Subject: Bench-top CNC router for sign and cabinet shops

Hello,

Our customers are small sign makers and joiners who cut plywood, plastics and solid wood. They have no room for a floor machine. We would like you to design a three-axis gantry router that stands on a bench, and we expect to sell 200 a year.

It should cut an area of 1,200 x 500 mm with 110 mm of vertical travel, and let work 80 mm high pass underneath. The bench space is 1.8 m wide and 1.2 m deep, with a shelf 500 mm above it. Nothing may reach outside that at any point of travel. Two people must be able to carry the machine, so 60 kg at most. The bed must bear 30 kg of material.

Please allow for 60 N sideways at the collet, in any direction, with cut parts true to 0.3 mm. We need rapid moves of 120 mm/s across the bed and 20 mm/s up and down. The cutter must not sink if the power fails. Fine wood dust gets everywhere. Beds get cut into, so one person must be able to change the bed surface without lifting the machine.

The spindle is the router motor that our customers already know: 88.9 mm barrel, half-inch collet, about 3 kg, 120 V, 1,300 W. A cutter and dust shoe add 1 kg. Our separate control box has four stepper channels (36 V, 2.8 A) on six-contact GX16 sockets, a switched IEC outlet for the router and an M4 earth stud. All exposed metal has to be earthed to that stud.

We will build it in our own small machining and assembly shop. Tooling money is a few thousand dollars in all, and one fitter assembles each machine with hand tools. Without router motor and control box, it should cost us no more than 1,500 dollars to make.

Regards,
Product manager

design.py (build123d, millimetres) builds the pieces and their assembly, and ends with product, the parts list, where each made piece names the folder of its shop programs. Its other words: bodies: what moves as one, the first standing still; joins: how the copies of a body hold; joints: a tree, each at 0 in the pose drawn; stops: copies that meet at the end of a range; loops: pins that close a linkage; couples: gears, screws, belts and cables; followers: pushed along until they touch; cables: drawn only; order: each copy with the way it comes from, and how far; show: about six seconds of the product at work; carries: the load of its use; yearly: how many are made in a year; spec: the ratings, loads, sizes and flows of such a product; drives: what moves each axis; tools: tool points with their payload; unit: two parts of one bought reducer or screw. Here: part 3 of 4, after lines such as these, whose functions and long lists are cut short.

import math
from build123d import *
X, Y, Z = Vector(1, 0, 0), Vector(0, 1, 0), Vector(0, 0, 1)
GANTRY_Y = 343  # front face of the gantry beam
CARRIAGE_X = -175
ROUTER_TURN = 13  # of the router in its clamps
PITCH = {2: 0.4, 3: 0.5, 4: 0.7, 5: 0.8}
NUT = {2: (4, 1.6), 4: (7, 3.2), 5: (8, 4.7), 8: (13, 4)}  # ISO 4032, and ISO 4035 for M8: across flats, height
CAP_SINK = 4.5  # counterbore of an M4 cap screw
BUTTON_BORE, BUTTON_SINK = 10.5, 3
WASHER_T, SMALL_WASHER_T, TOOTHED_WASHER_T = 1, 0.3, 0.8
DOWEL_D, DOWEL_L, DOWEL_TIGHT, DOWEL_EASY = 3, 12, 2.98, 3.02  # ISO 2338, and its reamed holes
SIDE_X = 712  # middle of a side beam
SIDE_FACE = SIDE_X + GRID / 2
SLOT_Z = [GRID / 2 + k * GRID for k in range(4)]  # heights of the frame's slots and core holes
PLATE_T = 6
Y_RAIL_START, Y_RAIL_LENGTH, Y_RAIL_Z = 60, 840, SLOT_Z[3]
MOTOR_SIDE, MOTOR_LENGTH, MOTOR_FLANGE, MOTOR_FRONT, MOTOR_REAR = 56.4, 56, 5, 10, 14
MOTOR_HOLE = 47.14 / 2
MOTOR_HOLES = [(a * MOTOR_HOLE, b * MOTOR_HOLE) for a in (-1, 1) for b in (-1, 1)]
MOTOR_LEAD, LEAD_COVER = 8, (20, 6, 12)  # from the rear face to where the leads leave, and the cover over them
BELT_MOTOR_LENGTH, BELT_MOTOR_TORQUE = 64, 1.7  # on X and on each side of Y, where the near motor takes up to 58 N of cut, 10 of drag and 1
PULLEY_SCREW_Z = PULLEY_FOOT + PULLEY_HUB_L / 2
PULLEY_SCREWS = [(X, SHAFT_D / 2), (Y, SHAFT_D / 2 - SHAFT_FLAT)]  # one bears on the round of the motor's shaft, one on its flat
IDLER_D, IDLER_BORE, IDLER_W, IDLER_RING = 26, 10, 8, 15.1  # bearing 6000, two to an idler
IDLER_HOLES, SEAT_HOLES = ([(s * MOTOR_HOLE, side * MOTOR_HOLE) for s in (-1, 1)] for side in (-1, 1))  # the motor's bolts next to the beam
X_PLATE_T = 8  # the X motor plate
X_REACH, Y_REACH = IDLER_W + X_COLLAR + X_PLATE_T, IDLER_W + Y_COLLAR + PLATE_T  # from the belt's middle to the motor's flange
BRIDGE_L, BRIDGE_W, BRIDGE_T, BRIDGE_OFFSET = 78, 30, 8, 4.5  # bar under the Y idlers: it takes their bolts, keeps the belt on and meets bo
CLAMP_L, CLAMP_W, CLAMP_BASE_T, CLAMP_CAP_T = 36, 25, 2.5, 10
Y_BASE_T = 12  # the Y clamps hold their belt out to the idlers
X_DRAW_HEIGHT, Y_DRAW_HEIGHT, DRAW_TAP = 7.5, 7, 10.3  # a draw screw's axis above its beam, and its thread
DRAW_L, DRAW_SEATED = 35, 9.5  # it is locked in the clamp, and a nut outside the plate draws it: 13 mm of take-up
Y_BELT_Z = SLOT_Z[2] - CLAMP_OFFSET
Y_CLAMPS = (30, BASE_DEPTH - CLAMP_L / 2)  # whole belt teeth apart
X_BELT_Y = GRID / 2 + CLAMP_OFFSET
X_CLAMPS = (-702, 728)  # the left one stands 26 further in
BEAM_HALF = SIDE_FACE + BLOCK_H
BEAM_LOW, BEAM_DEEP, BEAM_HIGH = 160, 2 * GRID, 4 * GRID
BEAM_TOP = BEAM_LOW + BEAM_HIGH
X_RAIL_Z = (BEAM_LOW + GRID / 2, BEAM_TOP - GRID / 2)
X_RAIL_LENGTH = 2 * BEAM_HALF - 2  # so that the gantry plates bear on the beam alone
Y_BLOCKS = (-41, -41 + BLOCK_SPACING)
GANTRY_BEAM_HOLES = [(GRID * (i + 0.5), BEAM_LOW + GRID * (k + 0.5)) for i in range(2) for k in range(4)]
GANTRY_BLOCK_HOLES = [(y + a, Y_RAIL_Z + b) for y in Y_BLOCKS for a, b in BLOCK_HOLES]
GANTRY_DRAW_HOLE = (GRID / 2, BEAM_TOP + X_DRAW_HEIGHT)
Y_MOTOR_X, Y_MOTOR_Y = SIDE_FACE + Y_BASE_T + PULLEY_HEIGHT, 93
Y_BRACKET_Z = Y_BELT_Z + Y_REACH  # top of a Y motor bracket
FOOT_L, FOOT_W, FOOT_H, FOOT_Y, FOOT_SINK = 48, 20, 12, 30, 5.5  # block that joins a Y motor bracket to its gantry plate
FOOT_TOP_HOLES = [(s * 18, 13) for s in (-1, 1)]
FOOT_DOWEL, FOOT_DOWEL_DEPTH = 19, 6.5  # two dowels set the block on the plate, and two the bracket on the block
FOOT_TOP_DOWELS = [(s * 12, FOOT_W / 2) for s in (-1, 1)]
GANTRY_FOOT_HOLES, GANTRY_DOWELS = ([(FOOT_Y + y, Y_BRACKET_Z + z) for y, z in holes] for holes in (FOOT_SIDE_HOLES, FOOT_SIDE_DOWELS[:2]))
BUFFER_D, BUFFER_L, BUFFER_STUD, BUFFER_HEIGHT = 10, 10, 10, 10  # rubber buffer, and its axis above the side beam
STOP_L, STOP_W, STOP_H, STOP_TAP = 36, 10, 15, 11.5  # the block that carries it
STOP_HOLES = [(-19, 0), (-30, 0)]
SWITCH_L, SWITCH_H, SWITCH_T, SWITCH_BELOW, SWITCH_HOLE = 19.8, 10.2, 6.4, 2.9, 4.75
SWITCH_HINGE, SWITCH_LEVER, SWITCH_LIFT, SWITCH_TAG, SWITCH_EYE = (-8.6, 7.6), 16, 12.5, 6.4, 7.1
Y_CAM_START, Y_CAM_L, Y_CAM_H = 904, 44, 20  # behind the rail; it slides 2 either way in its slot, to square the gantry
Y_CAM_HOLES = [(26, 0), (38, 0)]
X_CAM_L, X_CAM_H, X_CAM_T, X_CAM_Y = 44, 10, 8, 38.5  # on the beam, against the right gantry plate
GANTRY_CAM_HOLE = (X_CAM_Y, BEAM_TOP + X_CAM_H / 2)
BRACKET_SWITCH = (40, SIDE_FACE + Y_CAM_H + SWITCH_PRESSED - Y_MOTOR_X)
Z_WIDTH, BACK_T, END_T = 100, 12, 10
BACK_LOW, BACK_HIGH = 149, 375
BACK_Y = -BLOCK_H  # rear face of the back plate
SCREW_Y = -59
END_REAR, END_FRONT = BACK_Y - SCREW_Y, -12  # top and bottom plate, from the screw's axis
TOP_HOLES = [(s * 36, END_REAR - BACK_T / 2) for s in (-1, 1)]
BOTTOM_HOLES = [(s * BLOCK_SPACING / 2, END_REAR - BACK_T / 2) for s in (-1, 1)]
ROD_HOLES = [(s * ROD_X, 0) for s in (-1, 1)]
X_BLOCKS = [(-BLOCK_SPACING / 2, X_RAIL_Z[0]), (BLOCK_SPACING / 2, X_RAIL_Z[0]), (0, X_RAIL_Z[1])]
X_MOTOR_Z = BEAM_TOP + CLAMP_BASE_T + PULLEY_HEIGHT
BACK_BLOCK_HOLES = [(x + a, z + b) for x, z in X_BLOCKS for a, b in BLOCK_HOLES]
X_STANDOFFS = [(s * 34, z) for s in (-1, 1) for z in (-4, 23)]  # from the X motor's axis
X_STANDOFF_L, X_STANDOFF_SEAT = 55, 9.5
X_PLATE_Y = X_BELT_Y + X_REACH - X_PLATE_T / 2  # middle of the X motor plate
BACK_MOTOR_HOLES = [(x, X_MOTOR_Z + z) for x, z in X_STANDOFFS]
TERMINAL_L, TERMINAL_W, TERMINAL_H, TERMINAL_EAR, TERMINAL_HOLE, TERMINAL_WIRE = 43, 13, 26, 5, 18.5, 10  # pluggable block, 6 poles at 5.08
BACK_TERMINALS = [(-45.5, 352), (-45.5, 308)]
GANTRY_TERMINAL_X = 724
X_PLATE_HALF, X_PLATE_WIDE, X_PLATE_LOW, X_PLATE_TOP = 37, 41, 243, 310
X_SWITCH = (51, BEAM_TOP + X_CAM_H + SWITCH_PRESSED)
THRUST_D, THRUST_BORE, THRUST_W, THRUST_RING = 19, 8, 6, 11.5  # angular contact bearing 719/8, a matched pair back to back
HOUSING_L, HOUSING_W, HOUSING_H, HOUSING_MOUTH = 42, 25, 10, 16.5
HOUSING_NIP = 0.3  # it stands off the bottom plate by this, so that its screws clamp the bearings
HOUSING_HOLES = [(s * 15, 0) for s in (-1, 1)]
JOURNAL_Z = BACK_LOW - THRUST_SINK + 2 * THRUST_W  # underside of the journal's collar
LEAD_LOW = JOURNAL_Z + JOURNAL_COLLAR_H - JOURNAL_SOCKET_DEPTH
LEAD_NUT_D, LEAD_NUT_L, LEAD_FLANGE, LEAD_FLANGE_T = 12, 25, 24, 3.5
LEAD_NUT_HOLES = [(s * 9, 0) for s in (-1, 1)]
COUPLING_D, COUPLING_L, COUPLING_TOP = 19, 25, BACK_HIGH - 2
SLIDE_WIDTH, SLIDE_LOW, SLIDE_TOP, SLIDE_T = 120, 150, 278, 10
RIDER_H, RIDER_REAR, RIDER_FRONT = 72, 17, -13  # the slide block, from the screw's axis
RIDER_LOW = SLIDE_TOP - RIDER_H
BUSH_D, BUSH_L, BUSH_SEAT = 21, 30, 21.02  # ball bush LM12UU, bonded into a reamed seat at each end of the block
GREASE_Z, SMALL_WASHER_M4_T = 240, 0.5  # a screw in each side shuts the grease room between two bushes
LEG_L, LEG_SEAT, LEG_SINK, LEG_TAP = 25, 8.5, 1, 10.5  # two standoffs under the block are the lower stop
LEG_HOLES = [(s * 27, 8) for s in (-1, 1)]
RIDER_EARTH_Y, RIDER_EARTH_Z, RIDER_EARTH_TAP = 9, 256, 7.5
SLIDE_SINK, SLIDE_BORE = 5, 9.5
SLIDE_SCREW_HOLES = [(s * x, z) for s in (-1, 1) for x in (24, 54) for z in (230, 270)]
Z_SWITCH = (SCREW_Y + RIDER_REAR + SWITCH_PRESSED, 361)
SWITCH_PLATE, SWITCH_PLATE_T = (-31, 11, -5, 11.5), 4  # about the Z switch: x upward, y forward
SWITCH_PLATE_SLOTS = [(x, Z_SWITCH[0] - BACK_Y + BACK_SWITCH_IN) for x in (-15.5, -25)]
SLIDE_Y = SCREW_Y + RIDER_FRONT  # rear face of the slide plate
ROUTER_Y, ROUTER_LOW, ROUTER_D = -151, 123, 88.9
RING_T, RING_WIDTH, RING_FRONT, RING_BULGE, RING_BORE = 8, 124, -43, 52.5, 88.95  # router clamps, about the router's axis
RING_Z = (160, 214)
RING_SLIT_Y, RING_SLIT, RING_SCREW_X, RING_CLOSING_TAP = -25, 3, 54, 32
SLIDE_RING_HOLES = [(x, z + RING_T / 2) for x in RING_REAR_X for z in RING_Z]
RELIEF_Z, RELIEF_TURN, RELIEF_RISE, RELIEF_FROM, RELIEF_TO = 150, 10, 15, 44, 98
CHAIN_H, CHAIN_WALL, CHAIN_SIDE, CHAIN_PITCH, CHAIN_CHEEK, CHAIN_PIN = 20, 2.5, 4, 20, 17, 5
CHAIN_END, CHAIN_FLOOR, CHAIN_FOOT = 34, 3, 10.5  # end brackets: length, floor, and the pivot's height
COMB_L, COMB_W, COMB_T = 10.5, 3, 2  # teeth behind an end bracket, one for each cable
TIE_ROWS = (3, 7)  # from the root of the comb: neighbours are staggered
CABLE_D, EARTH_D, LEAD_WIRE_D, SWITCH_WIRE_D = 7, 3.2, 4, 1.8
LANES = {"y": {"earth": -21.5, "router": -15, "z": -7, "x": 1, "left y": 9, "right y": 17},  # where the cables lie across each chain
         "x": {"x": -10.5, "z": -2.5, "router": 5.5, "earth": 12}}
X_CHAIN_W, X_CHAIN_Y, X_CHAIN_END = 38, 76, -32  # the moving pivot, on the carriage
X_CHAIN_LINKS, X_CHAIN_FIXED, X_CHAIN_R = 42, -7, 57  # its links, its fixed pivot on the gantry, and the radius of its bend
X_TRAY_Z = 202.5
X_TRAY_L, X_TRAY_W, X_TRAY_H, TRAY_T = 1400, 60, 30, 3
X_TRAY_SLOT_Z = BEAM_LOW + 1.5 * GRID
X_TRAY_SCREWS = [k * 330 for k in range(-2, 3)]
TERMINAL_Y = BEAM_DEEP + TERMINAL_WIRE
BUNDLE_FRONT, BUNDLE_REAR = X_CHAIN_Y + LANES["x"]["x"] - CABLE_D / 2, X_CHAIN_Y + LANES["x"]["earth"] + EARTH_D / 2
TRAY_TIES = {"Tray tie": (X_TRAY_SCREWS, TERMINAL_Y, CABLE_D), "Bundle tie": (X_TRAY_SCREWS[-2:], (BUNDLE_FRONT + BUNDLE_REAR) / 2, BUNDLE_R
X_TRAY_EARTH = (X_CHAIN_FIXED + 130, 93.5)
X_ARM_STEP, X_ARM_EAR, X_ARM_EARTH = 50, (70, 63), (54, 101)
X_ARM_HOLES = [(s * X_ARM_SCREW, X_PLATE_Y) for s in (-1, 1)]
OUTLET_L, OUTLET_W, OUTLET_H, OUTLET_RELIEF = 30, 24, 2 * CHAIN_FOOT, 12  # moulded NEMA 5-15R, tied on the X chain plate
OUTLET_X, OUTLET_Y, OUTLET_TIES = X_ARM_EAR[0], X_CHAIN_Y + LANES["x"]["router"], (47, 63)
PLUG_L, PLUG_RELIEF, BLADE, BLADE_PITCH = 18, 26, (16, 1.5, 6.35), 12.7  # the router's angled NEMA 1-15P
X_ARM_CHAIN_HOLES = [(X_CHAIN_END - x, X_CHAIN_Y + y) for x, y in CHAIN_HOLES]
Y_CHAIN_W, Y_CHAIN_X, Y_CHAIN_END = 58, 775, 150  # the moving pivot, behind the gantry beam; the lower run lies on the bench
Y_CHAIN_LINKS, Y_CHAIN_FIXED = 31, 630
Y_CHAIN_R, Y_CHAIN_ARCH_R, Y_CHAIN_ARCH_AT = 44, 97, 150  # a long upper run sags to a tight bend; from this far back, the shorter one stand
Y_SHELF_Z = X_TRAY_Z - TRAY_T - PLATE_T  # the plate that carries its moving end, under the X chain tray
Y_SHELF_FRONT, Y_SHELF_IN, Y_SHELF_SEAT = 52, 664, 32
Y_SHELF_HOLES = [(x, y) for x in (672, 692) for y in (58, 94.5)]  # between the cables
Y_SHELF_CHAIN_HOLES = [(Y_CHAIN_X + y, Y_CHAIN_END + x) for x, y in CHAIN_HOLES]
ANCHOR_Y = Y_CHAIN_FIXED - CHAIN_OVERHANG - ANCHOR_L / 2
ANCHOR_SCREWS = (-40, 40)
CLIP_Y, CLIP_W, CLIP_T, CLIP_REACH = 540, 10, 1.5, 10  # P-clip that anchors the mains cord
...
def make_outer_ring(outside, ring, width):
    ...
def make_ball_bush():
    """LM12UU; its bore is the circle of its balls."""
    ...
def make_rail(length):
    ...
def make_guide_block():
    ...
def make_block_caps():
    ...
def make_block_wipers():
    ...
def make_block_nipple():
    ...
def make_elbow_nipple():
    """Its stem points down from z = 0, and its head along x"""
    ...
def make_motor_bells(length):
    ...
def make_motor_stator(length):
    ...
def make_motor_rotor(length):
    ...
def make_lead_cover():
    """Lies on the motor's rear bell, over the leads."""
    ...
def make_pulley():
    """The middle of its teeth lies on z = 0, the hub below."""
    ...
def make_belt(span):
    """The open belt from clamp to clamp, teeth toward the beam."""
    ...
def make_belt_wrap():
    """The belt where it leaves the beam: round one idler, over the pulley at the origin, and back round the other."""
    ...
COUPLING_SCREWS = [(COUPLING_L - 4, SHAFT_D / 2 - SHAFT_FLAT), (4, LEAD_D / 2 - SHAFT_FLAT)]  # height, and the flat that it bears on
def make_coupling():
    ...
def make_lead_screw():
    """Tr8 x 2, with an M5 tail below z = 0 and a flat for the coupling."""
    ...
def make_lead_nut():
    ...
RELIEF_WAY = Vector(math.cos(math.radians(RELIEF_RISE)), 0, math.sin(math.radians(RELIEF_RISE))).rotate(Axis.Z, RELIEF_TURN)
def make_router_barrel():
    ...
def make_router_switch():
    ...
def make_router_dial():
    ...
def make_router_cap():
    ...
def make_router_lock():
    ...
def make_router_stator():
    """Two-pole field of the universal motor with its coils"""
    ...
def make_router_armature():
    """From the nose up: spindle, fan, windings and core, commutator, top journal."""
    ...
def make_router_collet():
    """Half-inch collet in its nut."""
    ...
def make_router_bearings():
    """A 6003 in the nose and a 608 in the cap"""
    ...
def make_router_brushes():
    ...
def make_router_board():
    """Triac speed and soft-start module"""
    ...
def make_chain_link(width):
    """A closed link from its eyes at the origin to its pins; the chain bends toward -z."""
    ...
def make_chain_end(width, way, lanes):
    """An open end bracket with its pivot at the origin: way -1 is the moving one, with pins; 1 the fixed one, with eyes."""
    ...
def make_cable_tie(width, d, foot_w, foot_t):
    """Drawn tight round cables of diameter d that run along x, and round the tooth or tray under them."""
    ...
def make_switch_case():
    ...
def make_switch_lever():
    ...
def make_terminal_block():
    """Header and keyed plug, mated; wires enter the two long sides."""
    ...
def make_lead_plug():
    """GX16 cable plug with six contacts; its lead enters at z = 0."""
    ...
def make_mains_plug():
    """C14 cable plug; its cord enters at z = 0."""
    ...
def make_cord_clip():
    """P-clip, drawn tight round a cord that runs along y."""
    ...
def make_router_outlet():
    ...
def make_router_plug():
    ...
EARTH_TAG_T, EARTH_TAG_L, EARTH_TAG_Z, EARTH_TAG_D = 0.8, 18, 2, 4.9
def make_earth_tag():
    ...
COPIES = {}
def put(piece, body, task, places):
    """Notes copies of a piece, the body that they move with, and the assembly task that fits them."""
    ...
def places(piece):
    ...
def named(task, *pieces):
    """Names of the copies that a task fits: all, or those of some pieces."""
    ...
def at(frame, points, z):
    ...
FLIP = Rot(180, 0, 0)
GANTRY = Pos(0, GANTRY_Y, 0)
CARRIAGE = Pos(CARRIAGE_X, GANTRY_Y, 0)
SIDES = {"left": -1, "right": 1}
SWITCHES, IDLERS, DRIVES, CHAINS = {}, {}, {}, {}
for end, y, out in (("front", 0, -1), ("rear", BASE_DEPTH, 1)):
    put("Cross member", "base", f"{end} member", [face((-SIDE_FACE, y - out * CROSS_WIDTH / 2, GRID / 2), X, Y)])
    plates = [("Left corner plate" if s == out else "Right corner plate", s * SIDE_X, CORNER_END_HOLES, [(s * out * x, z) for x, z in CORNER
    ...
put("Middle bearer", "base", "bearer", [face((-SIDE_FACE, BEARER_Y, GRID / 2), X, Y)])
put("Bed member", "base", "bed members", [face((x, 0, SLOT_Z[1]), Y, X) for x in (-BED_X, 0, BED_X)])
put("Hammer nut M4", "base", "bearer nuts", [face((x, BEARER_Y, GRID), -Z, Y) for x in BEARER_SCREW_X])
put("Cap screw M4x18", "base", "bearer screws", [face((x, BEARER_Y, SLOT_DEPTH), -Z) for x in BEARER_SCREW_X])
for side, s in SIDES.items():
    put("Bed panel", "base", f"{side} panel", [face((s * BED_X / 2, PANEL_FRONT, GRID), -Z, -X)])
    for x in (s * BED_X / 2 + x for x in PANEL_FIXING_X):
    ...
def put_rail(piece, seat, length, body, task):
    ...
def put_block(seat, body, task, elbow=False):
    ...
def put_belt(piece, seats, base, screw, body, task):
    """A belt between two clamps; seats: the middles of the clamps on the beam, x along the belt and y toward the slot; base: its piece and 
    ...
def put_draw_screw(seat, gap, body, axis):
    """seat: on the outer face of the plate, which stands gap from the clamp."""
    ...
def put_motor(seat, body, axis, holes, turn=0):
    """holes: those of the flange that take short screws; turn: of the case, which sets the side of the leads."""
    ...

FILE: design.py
def put_belt_drive(seat, reach, wrap, sleeve, bolt, body, axis):
    """seat: on the motor's axis in the middle of the belt, z away from the motor and y away from the beam."""
    put_motor(seat * Pos(0, 0, -reach), body, axis, SEAT_HOLES)
    put("Pulley", f"{axis} rotor", f"{axis} pulley", [seat])
    for k, (way, tip) in enumerate(PULLEY_SCREWS, 1):
        put("Set screw M4x6", f"{axis} rotor", f"{axis} pulley screw {k}", [seat * face(way * (tip + 6) + Z * PULLEY_SCREW_Z, way)])
    put(wrap, body, f"{axis} wrap", [seat])
    for k, axle in enumerate(at(seat, IDLER_HOLES, 0), 1):
        put(bolt, body, f"{axis} idler bolts", [axle * Pos(0, 0, -reach - MOTOR_FLANGE) * FLIP])
        put(sleeve, body, f"{axis} sleeves", [axle * Pos(0, 0, -IDLER_W)])
        put("Large washer M5", body, f"{axis} idler washers", [axle * Pos(0, 0, IDLER_W)])
        for row, z in enumerate((-IDLER_W, 0), 1):
            name = f"{axis} idler {k} bearing {row}"
            put("Idler inner ring", body, name, [axle * Pos(0, 0, z)])
            put("Idler outer ring", name, name, [axle * Pos(0, 0, z)])
            IDLERS[name] = (body, axle * Pos(0, 0, z + IDLER_W / 2))


def put_switch(seat, body, axis):
    put("Switch case", body, f"{axis} switch", [seat])
    put("Switch lever", f"{axis} switch", f"{axis} switch", [seat])
    SWITCHES[axis] = (body, seat)


def put_bolted_switch(seat, thickness, body, axis, turned):
    """seat: on the face of a motor plate, between the slots; a turned switch has its lever toward -y."""
    put_switch(seat * Pos(0, 0, SWITCH_T) * FLIP if turned else seat, body, axis)
    put("Cap screw M2x18", body, f"{axis} switch screws", at(seat, SWITCH_HOLES, SWITCH_T))
    put("Washer M2", body, f"{axis} switch washers", at(seat * FLIP, SWITCH_HOLES, thickness))
    put("Nut M2", body, f"{axis} switch nuts", at(seat * FLIP, SWITCH_HOLES, thickness + SMALL_WASHER_T))


def put_earth_screw(seat, body, task, turns):
    """Lugs on a toothed washer, under a screw that holds nothing else."""
    put("Toothed washer M4", body, f"{task} earth 0", [seat])
    for k, turn in enumerate(turns):
        put("Earth tag", body, f"{task} earth {k + 1}", [seat * Pos(0, 0, TOOTHED_WASHER_T + k * EARTH_TAG_T) * Rot(0, 0, turn)])
    put("Button screw M4x8", body, f"{task} earth {len(turns) + 1}", [seat * Pos(0, 0, TOOTHED_WASHER_T + len(turns) * EARTH_TAG_T)])


def put_earth_stud(seat, screw, body, task, stack):
    """A screw through an angle; stack: from its face up, None for a nut, or the turn of a lug."""
    put("Toothed washer M4", body, f"{task} stud washer", [seat * Pos(0, 0, -TRAY_T) * FLIP])
    put(screw, body, f"{task} stud", [seat * Pos(0, 0, -TRAY_T - TOOTHED_WASHER_T) * FLIP])
    for k, turn in enumerate(stack):
        put("Nut M4" if turn is None else "Earth tag", body, f"{task} earth {k}", [seat * Rot(0, 0, turn or 0)])
        seat *= Pos(0, 0, NUT[4][1] if turn is None else EARTH_TAG_T)


def lug_end(task, k):
    """Where the wire leaves a lug: body, point and direction."""
    (body, _, place), = [copy for copy in COPIES["Earth tag"] if copy[1] == f"{task} earth {k}"]
    return body, (place * Pos(EARTH_TAG_L, 0, EARTH_TAG_Z)).position, place.x_axis.direction


def chain_turns(axis, position):
    """The angle at each pivot of a drag chain, with its axis at that position: the upper run slopes down to the bend, and the lower one is level."""
    chain = CHAINS[axis]
    way = chain["seat"].x_axis.direction
    span = chain["anchor"] - chain["seat"].position - {"x": X, "y": Y}[axis] * position
    radius = X_CHAIN_R if axis == "x" else Y_CHAIN_R + (Y_CHAIN_ARCH_R - Y_CHAIN_R) * min(max(position / Y_CHAIN_ARCH_AT, 0), 1)
    bend, slope, start = 2 * math.atan(CHAIN_PITCH / 2 / radius), 0, chain["links"] / 3
    for _ in range(40):  # the slope and the bend's first link are set until the chain ends at its anchor
        headings = [min(slope, (k + 1) * bend) + min(max((k + 1 - start) * bend, 0), math.pi - slope) for k in range(chain["links"])]
        start += (span.dot(way) / CHAIN_PITCH - sum(map(math.cos, headings))) / 2
        slope += (-span.Z / CHAIN_PITCH - sum(map(math.sin, headings))) / (start + 3)
    return [math.degrees(b - a) for a, b in zip([0] + headings, headings)]


def put_chain(axis, seat, anchor, links, moving, fixed):
    """seat: at the moving end's pivot, x along the upper run; anchor: the fixed end's pivot."""
    name, pivots, place = f"{axis.upper()} chain", [], seat
    CHAINS[axis] = {"links": links, "pivots": pivots, "seat": seat, "anchor": Vector(anchor), "moving": moving, "fixed": fixed}
    put(f"{name} moving end", moving, f"{axis} chain ends", [seat])
    for k, turn in enumerate(chain_turns(axis, 0), 1):
        pivots.append((f"{axis} link {k}", place * Rot(0, turn, 0)))
        put(f"{name} link", pivots[-1][0], pivots[-1][0], [pivots[-1][1]])
        place = pivots[-1][1] * Pos(CHAIN_PITCH, 0, 0)
    foot = face(anchor, -Z, -seat.x_axis.direction)
    put(f"{name} fixed end", fixed, f"{axis} chain ends", [foot])
    for end, body, comb in (("moving", moving, seat * Rot(0, 0, 180)), ("fixed", fixed, foot * FLIP)):
        for k, (wire, lane) in enumerate(LANES[axis].items()):
            piece, drop = ("Earth tie", (CABLE_D - EARTH_D) / 2) if wire == "earth" else ("Comb tie", 0)
            put(piece, body, f"{name} {end} end ties", [comb * Pos(CHAIN_END + TIE_ROWS[k % 2], lane, -drop)])


def put_terminal(seat, body, task):
    put("Terminal block", body, f"{task} terminals", [seat])
    put("Cap screw M3x10", body, f"{task} terminal screws", at(seat, [(s * TERMINAL_HOLE, 0) for s in (-1, 1)], TERMINAL_EAR))

# side beams, gantry plates and Y drives
for side, s in SIDES.items():
    axis = f"{side} y"
    put("Side beam", "base", f"{axis} beam", [face((s * SIDE_X, 0, SLOT_Z[2]), Y, Z)])
    put_rail("Y rail", face((s * SIDE_FACE, Y_RAIL_START + Y_RAIL_LENGTH / 2, Y_RAIL_Z), s * X, Y), Y_RAIL_LENGTH, "base", axis)
    for k, y in enumerate(Y_BLOCKS, 1):
        put_block(face((s * SIDE_FACE, GANTRY_Y + y, Y_RAIL_Z), s * X, Y if k == 2 else -Y), "gantry", f"{axis} block {k}", elbow=k == 2)
    put_belt("Y belt", [face((s * SIDE_FACE, y, Y_BELT_Z), s * X, s * Y) for y in Y_CLAMPS], ("Y clamp base", Y_BASE_T), "Cap screw M4x22", "base", axis)
    put_draw_screw(face((s * (SIDE_FACE + Y_DRAW_HEIGHT), -PLATE_T, SLOT_Z[2]), -Y), Y_CLAMPS[0] - CLAMP_L / 2, "base", axis)
    stop, cam = face((s * SIDE_FACE, STOP_Y, SLOT_Z[1]), s * X, Y), face((s * SIDE_FACE, Y_CAM_START, Y_RAIL_Z), s * X, Y)
    put("Stop block", "base", f"{axis} stop and cam", [stop])
    put("Stop buffer", "base", f"{axis} buffer", [stop * face((0, 0, BUFFER_HEIGHT), X)])
    put("Y home cam", "base", f"{axis} stop and cam", [cam])
    put("Hammer nut M4", "base", f"{axis} nuts", at(stop, STOP_HOLES, 0) + at(cam, Y_CAM_HOLES, 0))
    put("Button screw M4x20", "base", f"{axis} stop and cam screws", at(stop, STOP_HOLES, STOP_H))
    put("Cap screw M4x20", "base", f"{axis} stop and cam screws", at(cam, Y_CAM_HOLES, Y_CAM_H - CAP_SINK))

    plate = GANTRY * face((s * BEAM_HALF, 0, 0), s * X, s * Y)
    handed = lambda holes: [(s * y, z) for y, z in holes]
    put(f"{side.capitalize()} gantry plate", "gantry", f"{side} gantry plate", [plate])
    put("Button screw M5x16", "gantry", f"{side} beam screws", at(plate, handed(GANTRY_BEAM_HOLES), PLATE_T - BUTTON_SINK))
    put("Black cap screw M4x10", "gantry", f"{side} block screws", at(plate, handed(GANTRY_BLOCK_HOLES), PLATE_T))

    drive = GANTRY * face((s * Y_MOTOR_X, Y_MOTOR_Y, Y_BELT_Z), -Z, s * Y)
    top = GANTRY * Pos(s * Y_MOTOR_X, Y_MOTOR_Y, Y_BRACKET_Z)
    put("Y motor bracket", "gantry", f"{axis} bracket", [top * (face((0, 0, 0), -Z, Y) if s > 0 else face((0, 0, -PLATE_T), Z, Y))])
    put_belt_drive(drive, Y_REACH, "Y belt wrap", "Long idler sleeve", "Cap screw M5x45", "gantry", axis)
    put("Idler bridge", "gantry", f"{axis} bridge", [drive * Pos(0, -MOTOR_HOLE - BRIDGE_OFFSET, IDLER_W + WASHER_T)])
    put_bolted_switch(top * face((s * BRACKET_SWITCH[1], BRACKET_SWITCH[0], 0), Z, Y), PLATE_T, "gantry", axis, turned=s < 0)
    foot = GANTRY * face((s * (BEAM_HALF + PLATE_T), FOOT_Y, Y_BRACKET_Z), Z, -s * Y)
    put("Bracket block", "gantry", f"{axis} foot", [foot])
    put("Dowel", "gantry", f"{axis} bracket dowels", at(foot, FOOT_TOP_DOWELS, -DOWEL_L / 2))
    put("Dowel", "gantry", f"{axis} plate dowels", at(plate, handed(GANTRY_DOWELS), PLATE_T + FOOT_DOWEL_DEPTH - DOWEL_L))
    put("Cap screw M4x14", "gantry", f"{axis} foot screws", at(foot, FOOT_TOP_HOLES, FOOT_H - CAP_SINK))
    put("Cap screw M4x20", "gantry", f"{axis} drive screws", at(plate, handed(GANTRY_FOOT_HOLES), PLATE_T + FOOT_W - FOOT_SINK))
    terminal = GANTRY * face((s * GANTRY_TERMINAL_X, BEAM_DEEP, X_RAIL_Z[0]), Y, X)
    put_terminal(terminal, "gantry", "gantry")
    put("Hammer nut M3", "gantry", "x nuts", at(terminal, [(k * TERMINAL_HOLE, 0) for k in (-1, 1)], 0))

# Y chain, its anchor and the leads' plugs
ANCHOR = face((SIDE_FACE, ANCHOR_Y, 0), Z, -Y)
Y_RUN_Z, X_RUN_Z = TRAY_T + CHAIN_FOOT, X_TRAY_Z + CHAIN_FOOT
put("Y chain anchor", "base", "y anchor", [ANCHOR])
put("Hammer nut M4", "base", "right y nuts", [face((SIDE_FACE, ANCHOR_Y + y, SLOT_Z[1]), X, Y) for y in ANCHOR_SCREWS])
put("Button screw M4x8", "base", "y anchor screws", [face((SIDE_FACE + TRAY_T, ANCHOR_Y + y, SLOT_Z[1]), X, Y) for y in ANCHOR_SCREWS])
put("Lead plug", "base", "lead plugs", [face((x, y, LEAD_PLUG_D / 2), -Y) for x, y in LEAD_PLUGS.values()])
put("Mains plug", "base", "mains plug", [face((*MAINS_PLUG, MAINS_H / 2), -Y)])
CLIP_Z = TRAY_T + CLIP_T + CABLE_D / 2
put("Cord clip", "base", "cord clip", [Pos(CLIP_X, CLIP_Y, CLIP_Z) * Rot(0, 0, 180)])
put("Button screw M3x6", "base", "cord clip screw", at(ANCHOR, [ANCHOR_CLIP_HOLE], TRAY_T + 2 * CLIP_T))
put_earth_stud(face((SIDE_FACE + TRAY_T, EARTH_Y, EARTH_Z), X, Y), "Cap screw M4x16", "base", "base", [None, 180, None, 0, None])
put("Y chain plate", "gantry", "y chain plate", [GANTRY * Pos(0, 0, Y_SHELF_Z)])
put("Button screw M4x8", "gantry", "y chain plate screws", at(GANTRY, Y_SHELF_HOLES, X_TRAY_Z))
put_chain("y", GANTRY * face((Y_CHAIN_X, Y_CHAIN_END, Y_SHELF_Z + PLATE_T + CHAIN_FOOT), Z, Y), (Y_CHAIN_X, Y_CHAIN_FIXED, Y_RUN_Z), Y_CHAIN_LINKS, "gantry", "base")
put("Button screw M3x6", "base", "y chain screws", at(ANCHOR, ANCHOR_CHAIN_HOLES, TRAY_T + CHAIN_FLOOR))
put("Button screw M3x6", "gantry", "y chain screws", at(GANTRY, Y_SHELF_CHAIN_HOLES, Y_SHELF_Z + PLATE_T + CHAIN_FLOOR))

# gantry beam
put("Gantry beam", "gantry", "x beam", [GANTRY * face((-BEAM_HALF, BEAM_DEEP / 2, BEAM_LOW + BEAM_HIGH / 2), X, Y)])
for z in X_RAIL_Z:
    put_rail("X rail", GANTRY * face((0, 0, z), -Y, X), X_RAIL_LENGTH, "gantry", "x")
for k, (x, z) in enumerate(X_BLOCKS, 1):
    put_block(CARRIAGE * face((x, 0, z), -Y, -X if x < 0 else X), "carriage", f"x block {k}")
put_belt("X belt", [GANTRY * face((x, X_BELT_Y, BEAM_TOP), Z, -X) for x in X_CLAMPS], ("Belt clamp base", CLAMP_BASE_T), "Cap screw M4x12", "gantry", "x")
put_draw_screw(GANTRY * face((BEAM_HALF + PLATE_T, *GANTRY_DRAW_HOLE), X), BEAM_HALF - X_CLAMPS[1] - CLAMP_L / 2, "gantry", "x")
put("X home cam", "gantry", "x cam", [GANTRY * face((BEAM_HALF - X_CAM_L, X_CAM_Y + X_CAM_T / 2, BEAM_TOP), -Y, X)])
put("Cap screw M4x16", "gantry", "x cam screw", [GANTRY * face((BEAM_HALF + PLATE_T, *GANTRY_CAM_HOLE), X)])
X_TRAY = GANTRY * face((0, BEAM_DEEP, X_TRAY_Z), -Z, -X)
put("X chain tray", "gantry", "x tray", [X_TRAY])
put("Hammer nut M5", "gantry", "x nuts", [GANTRY * face((x, BEAM_DEEP, X_TRAY_SLOT_Z), Y) for x in X_TRAY_SCREWS])
put("Button screw M5x8", "gantry", "x tray screws", [GANTRY * face((x, BEAM_DEEP + TRAY_T, X_TRAY_SLOT_Z), Y) for x in X_TRAY_SCREWS])
put_chain("x", CARRIAGE * face((X_CHAIN_END, X_CHAIN_Y, X_PLATE_TOP + PLATE_T + CHAIN_FOOT), Z, -X),
          (X_CHAIN_FIXED, GANTRY_Y + X_CHAIN_Y, X_RUN_Z), X_CHAIN_LINKS, "carriage", "gantry")
put("Button screw M3x6", "gantry", "x chain screws", [p * FLIP for p in at(X_TRAY, X_TRAY_CHAIN_HOLES, -CHAIN_FLOOR)])
put_earth_stud(GANTRY * Pos(*X_TRAY_EARTH, X_TRAY_Z), "Cap screw M4x14", "gantry", "gantry", [None, 0, 180, None])
for piece, (row, y, _) in TRAY_TIES.items():
    put(piece, "gantry", "X chain tray ties", at(GANTRY, [(x, y) for x in row], X_TRAY_Z + CABLE_D / 2))

# carriage and X drive
BACK = CARRIAGE * face((0, BACK_Y, 0), -Y, X)
X_DRIVE = CARRIAGE * face((0, X_BELT_Y, X_MOTOR_Z), -Y, X)
put("Z back plate", "carriage", "back plate", [BACK])
put("Cap screw M4x12", "carriage", "x block screws", at(BACK, BACK_BLOCK_HOLES, BACK_T - CAP_SINK))
put_belt_drive(X_DRIVE, X_REACH, "X belt wrap", "Idler sleeve", "Cap screw M5x40", "carriage", "x")
put("X motor plate", "carriage", "x plate", [X_DRIVE * Pos(0, 0, -X_REACH)])
put("Nut M5", "carriage", "x idler nuts", at(X_DRIVE, IDLER_HOLES, IDLER_W + WASHER_T))
put("Standoff M5x55", "carriage", "x standoffs", [p * FLIP for p in at(BACK, BACK_MOTOR_HOLES, 0)])
put("Cap screw M5x16", "carriage", "x plate screws", [p * FLIP for p in at(X_DRIVE, X_STANDOFFS, -X_REACH)])
put_bolted_switch(CARRIAGE * face((X_SWITCH[0], X_PLATE_Y + X_PLATE_T / 2, X_SWITCH[1]), Y, -X), X_PLATE_T, "carriage", "x", turned=True)
put("X chain plate", "carriage", "x chain plate", [CARRIAGE * Pos(0, 0, X_PLATE_TOP)])
put("Cap screw M4x16", "carriage", "x chain plate screws", at(CARRIAGE, X_ARM_HOLES, X_PLATE_TOP + PLATE_T))
put("Button screw M3x6", "carriage", "x chain screws", at(CARRIAGE, X_ARM_CHAIN_HOLES, X_PLATE_TOP + PLATE_T + CHAIN_FLOOR))
put_earth_screw(CARRIAGE * Pos(*X_ARM_EARTH, X_PLATE_TOP + PLATE_T), "carriage", "carriage", [180, 0])
OUTLET = CARRIAGE * Pos(OUTLET_X, OUTLET_Y, X_PLATE_TOP + PLATE_T + OUTLET_H / 2)
put("Router outlet", "carriage", "outlet", [OUTLET])
put("Outlet tie", "carriage", "Router outlet ties", [OUTLET * Pos(x - OUTLET_X, 0, 0) for x in OUTLET_TIES])
put("Router plug", "carriage", "plug", [OUTLET])
for x, z in BACK_TERMINALS:
    put_terminal(CARRIAGE * face((x, BACK_Y, z), Y, Z), "carriage", "carriage")

# Z unit
Z_AXIS = CARRIAGE * Pos(0, SCREW_Y, 0)
Z_FOOT = Z_AXIS * Pos(0, 0, BACK_LOW)
Z_MOTOR = Z_AXIS * Pos(0, 0, BACK_HIGH + END_T)
put("Z bottom plate", "carriage", "bottom plate", [Z_FOOT * Pos(0, 0, -END_T)])
put("Cap screw M4x16", "carriage", "bottom screws", [p * FLIP for p in at(Z_FOOT, BOTTOM_HOLES, CAP_SINK - END_T)])
put("Z top plate", "carriage", "top plate", [Z_AXIS * Pos(0, 0, BACK_HIGH)])
put("Cap screw M4x16", "carriage", "top screws", at(Z_MOTOR, TOP_HOLES, -CAP_SINK))
put("Guide rod", "carriage", "rods", at(Z_FOOT, ROD_HOLES, -END_T))
put("Set screw M4x6", "carriage", "rod screws", [Z_AXIS * face((x, ROD_FIT / 2 + END_FRONT, z), -Y) for x, _ in ROD_HOLES for z in (BACK_LOW - END_T / 2, BACK_HIGH + END_T / 2)])
put("Bearing housing", "carriage", "housing", [Z_FOOT * Pos(0, 0, HOUSING_NIP)])
put("Cap screw M4x14", "carriage", "housing screws", at(Z_FOOT, HOUSING_HOLES, HOUSING_NIP + HOUSING_H - CAP_SINK))
JOURNAL = Z_AXIS * Pos(0, 0, JOURNAL_Z)
for row in (1, 2):
    put("Thrust outer ring", "carriage", f"thrust bearing {row}", [JOURNAL * Pos(0, 0, -row * THRUST_W)])
    put("Thrust inner ring", "z rotor", f"thrust bearing {row}", [JOURNAL * Pos(0, 0, -row * THRUST_W)])
put("Screw journal", "z rotor", "journal", [JOURNAL])
put("Lead screw", "z rotor", "lead screw", [Z_AXIS * Pos(0, 0, LEAD_LOW) * Rot(0, 0, 180)])
put("Lock nut M8x1", "z rotor", "lock nut", [JOURNAL * Pos(0, 0, -2 * THRUST_W) * FLIP])
COUPLING = Z_AXIS * Pos(0, 0, COUPLING_TOP - COUPLING_L) * Rot(0, 0, 180)
put("Coupling", "z rotor", "coupling", [COUPLING])
put("Set screw M4x6", "z rotor", "coupling screws", [COUPLING * face((0, flat + 6, z), Y) for z, flat in COUPLING_SCREWS])
put_motor(Z_MOTOR * FLIP, "carriage", "z", MOTOR_HOLES, turn=90)
Z_SWITCH_SEAT = CARRIAGE * face((Z_WIDTH / 2, *Z_SWITCH), X, Z)
put("Z switch plate", "carriage", "z switch plate", [Z_SWITCH_SEAT])
put("Black cap screw M4x10", "carriage", "z switch plate screws", at(Z_SWITCH_SEAT, SWITCH_PLATE_SLOTS, SWITCH_PLATE_T))
put_switch(Z_SWITCH_SEAT * Pos(0, 0, SWITCH_PLATE_T), "carriage", "z")
put("Cap screw M2x10", "carriage", "z switch screws", at(Z_SWITCH_SEAT, SWITCH_HOLES, SWITCH_PLATE_T + SWITCH_T))

# slide and router
RIDER = Z_AXIS * Pos(0, 0, RIDER_LOW)
SLIDE = CARRIAGE * face((0, SLIDE_Y, 0), -Y, X)
ROUTER = CARRIAGE * Pos(0, ROUTER_Y, ROUTER_LOW) * Rot(0, 0, ROUTER_TURN)
put("Slide block", "slide", "slide block", [RIDER])
put("Ball bush", "slide", "upper bushes", at(RIDER, ROD_HOLES, RIDER_H - BUSH_L))
put("Ball bush", "slide", "lower bushes", at(RIDER, ROD_HOLES, 0))
for side, s in SIDES.items():
    port = Z_AXIS * face((s * SLIDE_WIDTH / 2, 0, GREASE_Z), s * X)
    put("Small washer M4", "slide", f"{side} grease washer", [port])
    put("Cap screw M4x12", "slide", f"{side} grease screw", [port * Pos(0, 0, SMALL_WASHER_M4_T)])
put("Stop leg", "slide", "legs", [p * FLIP for p in at(RIDER, LEG_HOLES, LEG_SINK)])
put_earth_screw(Z_AXIS * face((SLIDE_WIDTH / 2, RIDER_EARTH_Y, RIDER_EARTH_Z), X, Z), "slide", "slide", [0])
put("Lead nut", "slide", "lead nut", [RIDER])
put("Cap screw M3x10", "slide", "lead nut screws", [p * FLIP for p in at(RIDER, LEAD_NUT_HOLES, -LEAD_FLANGE_T)])
put("Slide plate", "slide", "slide plate", [SLIDE])
put("Black cap screw M5x12", "slide", "slide screws", at(SLIDE, SLIDE_SCREW_HOLES, SLIDE_T - SLIDE_SINK))
put("Router clamp", "slide", "router clamps", [CARRIAGE * Pos(0, ROUTER_Y, z) for z in RING_Z])
put("Cap screw M4x20", "slide", "router clamp screws", [p * FLIP for p in at(SLIDE, SLIDE_RING_HOLES, CAP_SINK)])
put("Cap screw M4x30", "slide", "closing screws", [CARRIAGE * face((RING_SCREW_X, ROUTER_Y + RING_FRONT, z + RING_T / 2), -Y) for z in RING_Z])
for part in ("barrel", "cap", "switch", "dial", "lock", "stator", "bearings", "brushes", "board"):
    put(f"Router {part}", "slide", "router", [ROUTER])
for part in ("armature", "collet"):
    put(f"Router {part}", "spindle", "router", [ROUTER])

# the earth lead's free end, beside the plugs
put("Earth tag", "base", "box earth 0", [face((*EARTH_LEAD_LUG, EARTH_TAG_D / 2 - EARTH_TAG_Z), Z, Y)])


# ================================================================ cables
def cable(d, *corners, finish="black rubber"):
    """A cable through corners (body, point), each rounded to three diameters, and through guides (body, point, direction)."""
    points = [Vector(corner[1]) for corner in corners]
    ways = [(b - a).normalized() for a, b in zip(points, points[1:])]
    through = [(*corners[0], ways[0])[:3]]
    for corner, p, a, b in zip(corners[1:], points[1:], ways, ways[1:]):
        reach = 3 * d * math.tan(math.radians(a.get_angle(b)) / 2)
        through += [corner] if len(corner) == 3 else [(corner[0], p - a * reach, a), (corner[0], p + b * reach, b)]
    through.append((*corners[-1], ways[-1])[:3])
    through = [(body, Vector(p), Vector(way).normalized()) for body, p, way in through]
    through = [t for k, t in enumerate(through) if k == 0 or (t[1] - through[k - 1][1]).length > 0.5]
    return {"d": d, "finish": finish, "through": [[body, [round(v, 2) for v in p], [round(v, 3) for v in way]] for body, p, way in through]}


def gantry(*points):
    return [("gantry", (x, GANTRY_Y + y, z)) for x, y, z in points]


def carriage(*points, body="carriage"):
    return [(body, (CARRIAGE_X + x, GANTRY_Y + y, z)) for x, y, z in points]


def sweep_through(*guides, body="carriage"):
    """Guides (point, direction) on the carriage, for a cable that hangs in a free curve."""
    return [(*carriage(point, body=body)[0], way) for point, way in guides]


def through_chain(axis, aside):
    """The middle of each link, from the fixed end to the moving one."""
    return [(body, (pivot * Pos(CHAIN_PITCH / 2, 0, 0)).position + aside, -pivot.x_axis.direction) for body, pivot in CHAINS[axis]["pivots"][::-1]]


Y_RUN_TOP, X_RUN_TOP = (CHAINS[axis]["seat"].position.Z for axis in "yx")
TRAY_RUN_Z, UNDER_RUN_Z = X_TRAY_Z + CABLE_D / 2, X_TRAY_Z - 4
PLUG_Y = BACK_Y + TERMINAL_WIRE
PLUG_LEFT, PLUG_RIGHT = (BACK_TERMINALS[0][0] + s * TERMINAL_W / 2 for s in (-1, 1))
COMB_END = CHAIN_END + COMB_L
CHAIN_OUT = X_CHAIN_END + COMB_END
Y_LANE = {wire: Y_CHAIN_X + lane for wire, lane in LANES["y"].items()}
X_LANE = {wire: X_CHAIN_Y + lane for wire, lane in LANES["x"].items()}


def sunk(wire):
    """How much lower than the thick cables a wire lies on a comb or a tray."""
    return (CABLE_D - EARTH_D) / 2 if wire == "earth" else 0


def through_y_chain(wire):
    """From comb to comb."""
    x = Y_LANE[wire]
    way = [("base", (x, Y_CHAIN_FIXED - COMB_END, Y_RUN_Z - sunk(wire)), Y)] + through_chain("y", X * LANES["y"][wire])
    return way + [(*gantry((x, Y_CHAIN_END - COMB_END, Y_RUN_TOP - sunk(wire)))[0], -Y)]


def up_to_gantry(wire):
    """From its plug; the longer leads lie on the bench between the plugs of the shorter ones."""
    x, y = LEAD_PLUGS[wire]
    past = [("base", (LEAD_PASSES[wire], PASS_Y, CABLE_D / 2), Y)] if wire in LEAD_PASSES else []
    return [("base", (x, y, LEAD_PLUG_D / 2), Y), *past, *through_y_chain(wire)]


def onto_tray(wire, y):
    return gantry((Y_LANE[wire], y, Y_RUN_TOP - sunk(wire))) + [(*gantry((Y_SHELF_IN, y, TRAY_RUN_Z - sunk(wire)))[0], -X)]


def along_tray(wire, end_x):
    return onto_tray(wire, X_LANE[wire]) + gantry((end_x, X_LANE[wire], TRAY_RUN_Z - sunk(wire)))


def through_x_chain(wire):
    y = X_LANE[wire]
    way = [(*gantry((X_CHAIN_FIXED + COMB_END, y, X_RUN_Z - sunk(wire)))[0], -X)] + through_chain("x", Y * LANES["x"][wire])
    return way + sweep_through(((CHAIN_OUT, y, X_RUN_TOP - sunk(wire)), X))


def on_to_carriage(wire):
    return along_tray(wire, X_CHAIN_FIXED + COMB_END + 50) + through_x_chain(wire)


def into(body, point, way):
    return body, point, -way


PASS_Y, LEAD_PASSES = 475, {"left y": 794, "z": 766, "router": 753}
TERMINAL_TOP, TERMINAL_FOOT = X_RAIL_Z[0] + TERMINAL_W / 2, X_RAIL_Z[0] - TERMINAL_W / 2
RELIEF = ROUTER * face(Z * RELIEF_Z + RELIEF_WAY * RELIEF_TO, RELIEF_WAY, Z.cross(RELIEF_WAY))
X_LEAD_Y, Z_LEAD_Z = X_BELT_Y + X_REACH + BELT_MOTOR_LENGTH - MOTOR_LEAD, BACK_HIGH + END_T + MOTOR_LENGTH - MOTOR_LEAD
COVER_FACE = MOTOR_SIDE / 2 + LEAD_COVER[1]
CABLES = [
    cable(CABLE_D, *up_to_gantry("right y"),
          *gantry((Y_LANE["right y"], TERMINAL_Y, UNDER_RUN_Z), (GANTRY_TERMINAL_X, TERMINAL_Y, UNDER_RUN_Z), (GANTRY_TERMINAL_X, TERMINAL_Y, TERMINAL_TOP))),
    cable(CABLE_D, *up_to_gantry("left y"), *onto_tray("left y", TERMINAL_Y), *gantry((-GANTRY_TERMINAL_X, TERMINAL_Y, TRAY_RUN_Z), (-GANTRY_TERMINAL_X, TERMINAL_Y, TERMINAL_TOP))),
    cable(CABLE_D, *up_to_gantry("x"), *on_to_carriage("x"),
          *sweep_through(((CHAIN_OUT + 24, 41, 325), -Y), ((0, PLUG_Y, 321), -X), ((PLUG_RIGHT, PLUG_Y, 321), -X))),
    cable(CABLE_D, *up_to_gantry("z"), *on_to_carriage("z"),
          *sweep_through(((CHAIN_OUT + 20, 83, 345), (0, 0.7, 0.7)), ((CHAIN_OUT, 104, 354), (-1, 0.1, -0.05)), ((-58, 92, 343), (-1, -0.3, 0)),
                         ((-80, 62, 347), (0, -1, 0.2)), ((-76, 6, 361), (0.2, -1, 0.1)), ((PLUG_LEFT, PLUG_Y, 360), X))),
    cable(CABLE_D, ("base", (*MAINS_PLUG, MAINS_H / 2), Y), ("base", (LEAD_PASSES["router"], PASS_Y, CLIP_Z), Y), ("base", (CLIP_X, CLIP_Y - CLIP_W / 2, CLIP_Z), Y), ("base", (CLIP_X, CLIP_Y + CLIP_W / 2, CLIP_Z), Y),
          *through_y_chain("router"), *on_to_carriage("router"), ("carriage", (OUTLET * Pos(-OUTLET_L - OUTLET_RELIEF, 0, 0)).position, X)),
    cable(CABLE_D, ("carriage", (OUTLET * Pos(PLUG_L / 2, -PLUG_RELIEF, 0)).position, -Y), *sweep_through(((108, 14, 306), (1, -0.6, -0.5))),
          *sweep_through(((143, -40, 294), (0, -1, 0)), body="slide"), ("slide", RELIEF.position, -RELIEF.z_axis.direction)),
    cable(EARTH_D, lug_end("box", 0), into(*lug_end("base", 1)), finish="green plastic"),
    cable(EARTH_D, lug_end("base", 3), *through_y_chain("earth"), *along_tray("earth", X_TRAY_EARTH[0] + 70), into(*lug_end("gantry", 1)), finish="green plastic"),
    cable(EARTH_D, lug_end("gantry", 2), *through_x_chain("earth"), into(*lug_end("carriage", 1)), finish="green plastic"),
    cable(EARTH_D, lug_end("carriage", 2), *sweep_through(((97, 86, 304), (0.3, -1, -0.7)), ((104, 40, 288), (0, -1, -0.2))), *sweep_through(((78, -32, 293), (-0.7, -1, 0)), body="slide"),
          into(*lug_end("slide", 1)), finish="green plastic"),
    cable(LEAD_WIRE_D, *sweep_through(((0, X_LEAD_Y, X_MOTOR_Z - COVER_FACE), -Z), ((-14, X_LEAD_Y, 233), -X), ((-53, X_LEAD_Y, 264), (-0.6, 0, 1)), ((-67, 106, 320), Z),
                                      ((-64, 78, 353), (0, -1, 0)), ((-68, 14, 348), (0, -1, -0.2)), ((-64, PLUG_Y + 4, 330), (0.3, -0.5, -1)), ((PLUG_LEFT, PLUG_Y, 318), X))),
    cable(LEAD_WIRE_D, *carriage((COVER_FACE - 3, SCREW_Y + LEAD_COVER[0] / 2, Z_LEAD_Z), (COVER_FACE - 3, PLUG_Y, Z_LEAD_Z), (0, PLUG_Y, 360), (PLUG_RIGHT, PLUG_Y, 360))),
]
for k, finish in ((-1, "red plastic"), (1, "black plastic")):  # each home switch's COM and NC tags
    tag, beyond, pole, plug_y = 8 * k, SWITCH_BELOW + SWITCH_TAG, 2.54 * k, PLUG_Y + 9
    x, y = X_SWITCH[0] + tag, X_PLATE_Y + (X_PLATE_T + SWITCH_T) / 2
    CABLES.append(cable(SWITCH_WIRE_D, *carriage((x, y, X_SWITCH[1] + beyond), (x, y, 315 + 0.4 * pole), (x, plug_y, 315 + 0.4 * pole), (PLUG_RIGHT, plug_y, 315 + 0.4 * pole)), finish=finish))
    x, z = Z_WIDTH / 2 + SWITCH_PLATE_T + SWITCH_T / 2, Z_SWITCH[1] + tag
    CABLES.append(cable(SWITCH_WIRE_D, *carriage((x, Z_SWITCH[0] + beyond, z), (x, plug_y, z), (20, plug_y, 344 + pole), (PLUG_RIGHT, plug_y, 344 + pole)), finish=finish))
    for s in SIDES.values():
        x, y, z = Y_MOTOR_X + BRACKET_SWITCH[1] + SWITCH_EYE, Y_MOTOR_Y + BRACKET_SWITCH[0] + tag, Y_BRACKET_Z + SWITCH_T / 2
        pole_x, over = GANTRY_TERMINAL_X + 10 + pole, 88 + 1.2 * k
        way = [(x, y, z), (x, y, over), (pole_x, y, over), (pole_x, 115, over), (pole_x, 115, 128), (pole_x, TERMINAL_Y, 140), (pole_x, TERMINAL_Y, TERMINAL_FOOT)]
        CABLES.append(cable(SWITCH_WIRE_D, *gantry(*[(s * a, b, c) for a, b, c in way]), finish=finish))
for s in SIDES.values():
    x, z = s * GANTRY_TERMINAL_X, Y_BRACKET_Z + BELT_MOTOR_LENGTH - MOTOR_LEAD
    CABLES.append(cable(LEAD_WIRE_D, *gantry((s * (Y_MOTOR_X - COVER_FACE), Y_MOTOR_Y, z), (x, Y_MOTOR_Y, z), (x, TERMINAL_Y, 135), (x, TERMINAL_Y, TERMINAL_FOOT))))


def placed(piece, shape):
    return [place * shape for place in places(piece)]


if __name__ == "__main__":
    assembly = Compound(children=[
        *placed("Cross member", make_cross_member()),  # Cross member
        *placed("Middle bearer", make_middle_bearer()),  # Middle bearer
        *placed("Side beam", make_side_beam()),  # Side beam
        *placed("Bed member", make_bed_member()),  # Bed member
        *placed("Left corner plate", make_left_corner_plate()),  # Left corner plate
        *placed("Right corner plate", make_right_corner_plate()),  # Right corner plate
        *placed("Side joining plate", make_side_joining_plate()),  # Side joining plate
        *placed("Middle joining plate", make_middle_joining_plate()),  # Middle joining plate
        *placed("Bed panel", make_bed_panel()),  # Bed panel
        *placed("Panel bracket", make_panel_bracket()),  # Panel bracket
        *placed("Stop block", make_stop_block()),  # Stop block
        *placed("Y home cam", make_y_home_cam()),  # Y home cam
        *placed("Y chain anchor", make_y_chain_anchor()),  # Y chain anchor
        *placed("Gantry beam", make_gantry_beam()),  # Gantry beam
        *placed("Left gantry plate", make_left_gantry_plate()),  # Left gantry plate

        *placed("Right gantry plate", make_right_gantry_plate()),  # Right gantry plate
        *placed("Y motor bracket", make_y_motor_bracket()),  # Y motor bracket
        *placed("Bracket block", make_bracket_block()),  # Bracket block
        *placed("X home cam", make_x_home_cam()),  # X home cam
        *placed("X chain tray", make_x_chain_tray()),  # X chain tray
        *placed("Y chain plate", make_y_chain_plate()),  # Y chain plate
        *placed("Belt clamp base", make_belt_clamp_base()),  # Belt clamp base
        *placed("Y clamp base", make_y_clamp_base()),  # Y clamp base
        *placed("Belt clamp cap", make_belt_clamp_cap()),  # Belt clamp cap
        *placed("Idler sleeve", make_idler_sleeve()),  # Idler sleeve
        *placed("Long idler sleeve", make_long_idler_sleeve()),  # Long idler sleeve
        *placed("Idler bridge", make_idler_bridge()),  # Idler bridge
        *placed("X motor plate", make_x_motor_plate()),  # X motor plate
        *placed("X chain plate", make_x_chain_plate()),  # X chain plate
        *placed("Z back plate", make_z_back_plate()),  # Z back plate
        *placed("Z switch plate", make_z_switch_plate()),  # Z switch plate
        *placed("Z top plate", make_z_top_plate()),  # Z top plate
        *placed("Z bottom plate", make_z_bottom_plate()),  # Z bottom plate
        *placed("Bearing housing", make_bearing_housing()),  # Bearing housing
        *placed("Screw journal", make_screw_journal()),  # Screw journal
        *placed("Guide rod", make_guide_rod()),  # Guide rod
        *placed("Slide block", make_slide_block()),  # Slide block
        *placed("Slide plate", make_slide_plate()),  # Slide plate
        *placed("Router clamp", make_router_clamp()),  # Router clamp
        *placed("X rail", make_rail(X_RAIL_LENGTH)),  # X rail
        *placed("Y rail", make_rail(Y_RAIL_LENGTH)),  # Y rail
        *placed("Guide block", make_guide_block()),  # Guide block
        *placed("Block caps", make_block_caps()),  # Block caps
        *placed("Block wipers", make_block_wipers()),  # Block wipers
        *placed("Block nipple", make_block_nipple()),  # Block nipple
        *placed("Elbow nipple", make_elbow_nipple()),  # Elbow nipple
        *placed("Ball bush", make_ball_bush()),  # Ball bush
        *placed("Motor bells", make_motor_bells(MOTOR_LENGTH)),  # Motor bells
        *placed("Motor stator", make_motor_stator(MOTOR_LENGTH)),  # Motor stator
        *placed("Motor rotor", make_motor_rotor(MOTOR_LENGTH)),  # Motor rotor
        *placed("Motor lead cover", make_lead_cover()),  # Motor lead cover
        *placed("Belt motor bells", make_motor_bells(BELT_MOTOR_LENGTH)),  # Belt motor bells
        *placed("Belt motor stator", make_motor_stator(BELT_MOTOR_LENGTH)),  # Belt motor stator
        *placed("Belt motor rotor", make_motor_rotor(BELT_MOTOR_LENGTH)),  # Belt motor rotor
        *placed("Belt motor lead cover", make_lead_cover()),  # Belt motor lead cover
        *placed("Pulley", make_pulley()),  # Pulley
        *placed("X belt", make_belt(X_CLAMPS[1] - X_CLAMPS[0])),  # X belt
        *placed("X belt wrap", make_belt_wrap()),  # X belt wrap
        *placed("Y belt", make_belt(Y_CLAMPS[1] - Y_CLAMPS[0])),  # Y belt
        *placed("Y belt wrap", make_belt_wrap()),  # Y belt wrap
        *placed("Idler inner ring", make_inner_ring(IDLER_BORE, IDLER_RING, IDLER_W)),  # Idler inner ring
        *placed("Idler outer ring", make_outer_ring(IDLER_D, IDLER_RING, IDLER_W)),  # Idler outer ring
        *placed("Thrust inner ring", make_inner_ring(THRUST_BORE, THRUST_RING, THRUST_W)),  # Thrust inner ring
        *placed("Thrust outer ring", make_outer_ring(THRUST_D, THRUST_RING, THRUST_W)),  # Thrust outer ring
        *placed("Coupling", make_coupling()),  # Coupling
        *placed("Lead screw", make_lead_screw()),  # Lead screw
        *placed("Lead nut", make_lead_nut()),  # Lead nut
        *placed("Router barrel", make_router_barrel()),  # Router barrel
        *placed("Router cap", make_router_cap()),  # Router cap
        *placed("Router switch", make_router_switch()),  # Router switch
        *placed("Router dial", make_router_dial()),  # Router dial
        *placed("Router lock", make_router_lock()),  # Router lock
        *placed("Router stator", make_router_stator()),  # Router stator
        *placed("Router armature", make_router_armature()),  # Router armature
        *placed("Router collet", make_router_collet()),  # Router collet
        *placed("Router bearings", make_router_bearings()),  # Router bearings
        *placed("Router brushes", make_router_brushes()),  # Router brushes
        *placed("Router board", make_router_board()),  # Router board
        *placed("X chain link", make_chain_link(X_CHAIN_W)),  # X chain link
        *placed("X chain moving end", make_chain_end(X_CHAIN_W, -1, LANES["x"])),  # X chain moving end
        *placed("X chain fixed end", make_chain_end(X_CHAIN_W, 1, LANES["x"])),  # X chain fixed end
        *placed("Y chain link", make_chain_link(Y_CHAIN_W)),  # Y chain link
        *placed("Y chain moving end", make_chain_end(Y_CHAIN_W, -1, LANES["y"])),  # Y chain moving end
        *placed("Y chain fixed end", make_chain_end(Y_CHAIN_W, 1, LANES["y"])),  # Y chain fixed end
        *placed("Switch case", make_switch_case()),  # Switch case
        *placed("Switch lever", make_switch_lever()),  # Switch lever
        *placed("Terminal block", make_terminal_block()),  # Terminal block
        *placed("Lead plug", make_lead_plug()),  # Lead plug
        *placed("Mains plug", make_mains_plug()),  # Mains plug
        *placed("Cord clip", make_cord_clip()),  # Cord clip
        *placed("Router outlet", make_router_outlet()),  # Router outlet
        *placed("Router plug", make_router_plug()),  # Router plug
        *placed("Earth tag", make_earth_tag()),  # Earth tag
        *placed("Comb tie", make_cable_tie(CABLE_D, CABLE_D, COMB_W, COMB_T)),  # Comb tie
        *placed("Earth tie", make_cable_tie(EARTH_D, EARTH_D, COMB_W, COMB_T)),  # Earth tie
        *placed("Tray tie", make_cable_tie(CABLE_D, CABLE_D, CABLE_D, TRAY_T)),  # Tray tie
        *placed("Bundle tie", make_cable_tie(BUNDLE_REAR - BUNDLE_FRONT, CABLE_D, BUNDLE_REAR - BUNDLE_FRONT, TRAY_T)),  # Bundle tie
        *placed("Outlet tie", make_cable_tie(OUTLET_W, OUTLET_H, OUTLET_W, PLATE_T)),  # Outlet tie
        *placed("Stop buffer", make_stop_buffer()),  # Stop buffer
        *placed("Stop leg", make_standoff(4, LEG_L)),  # Stop leg
        *placed("Standoff M5x55", make_standoff(5, X_STANDOFF_L)),  # Standoff M5x55
        *placed("Hammer nut M3", make_hammer_nut(3)),  # Hammer nut M3
        *placed("Hammer nut M4", make_hammer_nut(4)),  # Hammer nut M4
        *placed("Hammer nut M5", make_hammer_nut(5)),  # Hammer nut M5
        *placed("Button screw M3x6", make_button_screw(3, 6)),  # Button screw M3x6
        *placed("Button screw M4x8", make_button_screw(4, 8)),  # Button screw M4x8
        *placed("Button screw M4x20", make_button_screw(4, 20)),  # Button screw M4x20
        *placed("Button screw M5x8", make_button_screw(5, 8)),  # Button screw M5x8
        *placed("Button screw M5x16", make_button_screw(5, 16)),  # Button screw M5x16
        *placed("Sunk screw M5x25", make_sunk_screw(25)),  # Sunk screw M5x25
        *placed("Cap screw M2x10", make_cap_screw(2, 10)),  # Cap screw M2x10
        *placed("Cap screw M2x18", make_cap_screw(2, 18)),  # Cap screw M2x18
        *placed("Cap screw M3x10", make_cap_screw(3, 10)),  # Cap screw M3x10
        *placed("Black cap screw M4x10", make_cap_screw(4, 10)),  # Black cap screw M4x10
        *placed("Cap screw M4x12", make_cap_screw(4, 12)),  # Cap screw M4x12
        *placed("Cap screw M4x14", make_cap_screw(4, 14)),  # Cap screw M4x14
        *placed("Black cap screw M4x14", make_cap_screw(4, 14)),  # Black cap screw M4x14
        *placed("Cap screw M4x16", make_cap_screw(4, 16)),  # Cap screw M4x16
        *placed("Cap screw M4x18", make_cap_screw(4, 18)),  # Cap screw M4x18
        *placed("Cap screw M4x20", make_cap_screw(4, 20)),  # Cap screw M4x20
        *placed("Cap screw M4x22", make_cap_screw(4, 22)),  # Cap screw M4x22
        *placed("Cap screw M4x30", make_cap_screw(4, 30)),  # Cap screw M4x30
        *placed("Cap screw M5x12", make_cap_screw(5, 12)),  # Cap screw M5x12
        *placed("Cap screw M5x16", make_cap_screw(5, 16)),  # Cap screw M5x16
        *placed("Black cap screw M5x12", make_cap_screw(5, 12)),  # Black cap screw M5x12
        *placed("Cap screw M5x40", make_cap_screw(5, 40)),  # Cap screw M5x40
        *placed("Draw screw", make_cap_screw(5, DRAW_L)),  # Draw screw
        *placed("Cap screw M5x45", make_cap_screw(5, 45)),  # Cap screw M5x45
        *placed("Set screw M4x6", make_set_screw(4, 6)),  # Set screw M4x6
        *placed("Dowel", tube(DOWEL_D, 0, DOWEL_L, 0.3)),  # Dowel
        *placed("Panel screw", make_panel_screw()),  # Panel screw
        *placed("Nut M2", make_nut(2)),  # Nut M2
        *placed("Nut M4", make_nut(4)),  # Nut M4
        *placed("Nut M5", make_nut(5)),  # Nut M5
        *placed("Lock nut M8x1", make_nut(8)),  # Lock nut M8x1
        *placed("Washer M2", tube(5, 2.2, SMALL_WASHER_T)),  # Washer M2
        *placed("Small washer M4", tube(8, 4.3, SMALL_WASHER_M4_T)),  # Small washer M4
        *placed("Toothed washer M4", tube(8, 4.3, TOOTHED_WASHER_T)),  # Toothed washer M4
        *placed("Washer M5", tube(10, 5.3, WASHER_T)),  # Washer M5
        *placed("Large washer M5", tube(15, 5.3, WASHER_T)),  # Large washer M5
    ])


# ================================================================ the product
def made(name, material="aluminium 6061-T6", finish="aluminium"):
    return {name: {"folder": name.lower().replace(" ", "_"), "material": material, "finish": finish}}


def bought(unit, material, finish, grams, **more):
    return {"bought": unit, "material": material, "finish": finish, "grams": grams, **more}


def thread(d, start, end, male=False, pitch=None):
    return {"male": male, "d": d, "pitch": pitch or PITCH[d], "from": list(start), "to": list(end)}


def step(task, way, travel, *pieces):
    return {"put": named(task, *pieces), "from": list(way), "travel": travel}


def group(name, steps, way=None, travel=None):
    """Builds a group on the bench and, given a way, fits it."""
    return [{"group": name, "steps": steps}] + ([{"put": ["@" + name], "from": list(way), "travel": travel}] if way else [])
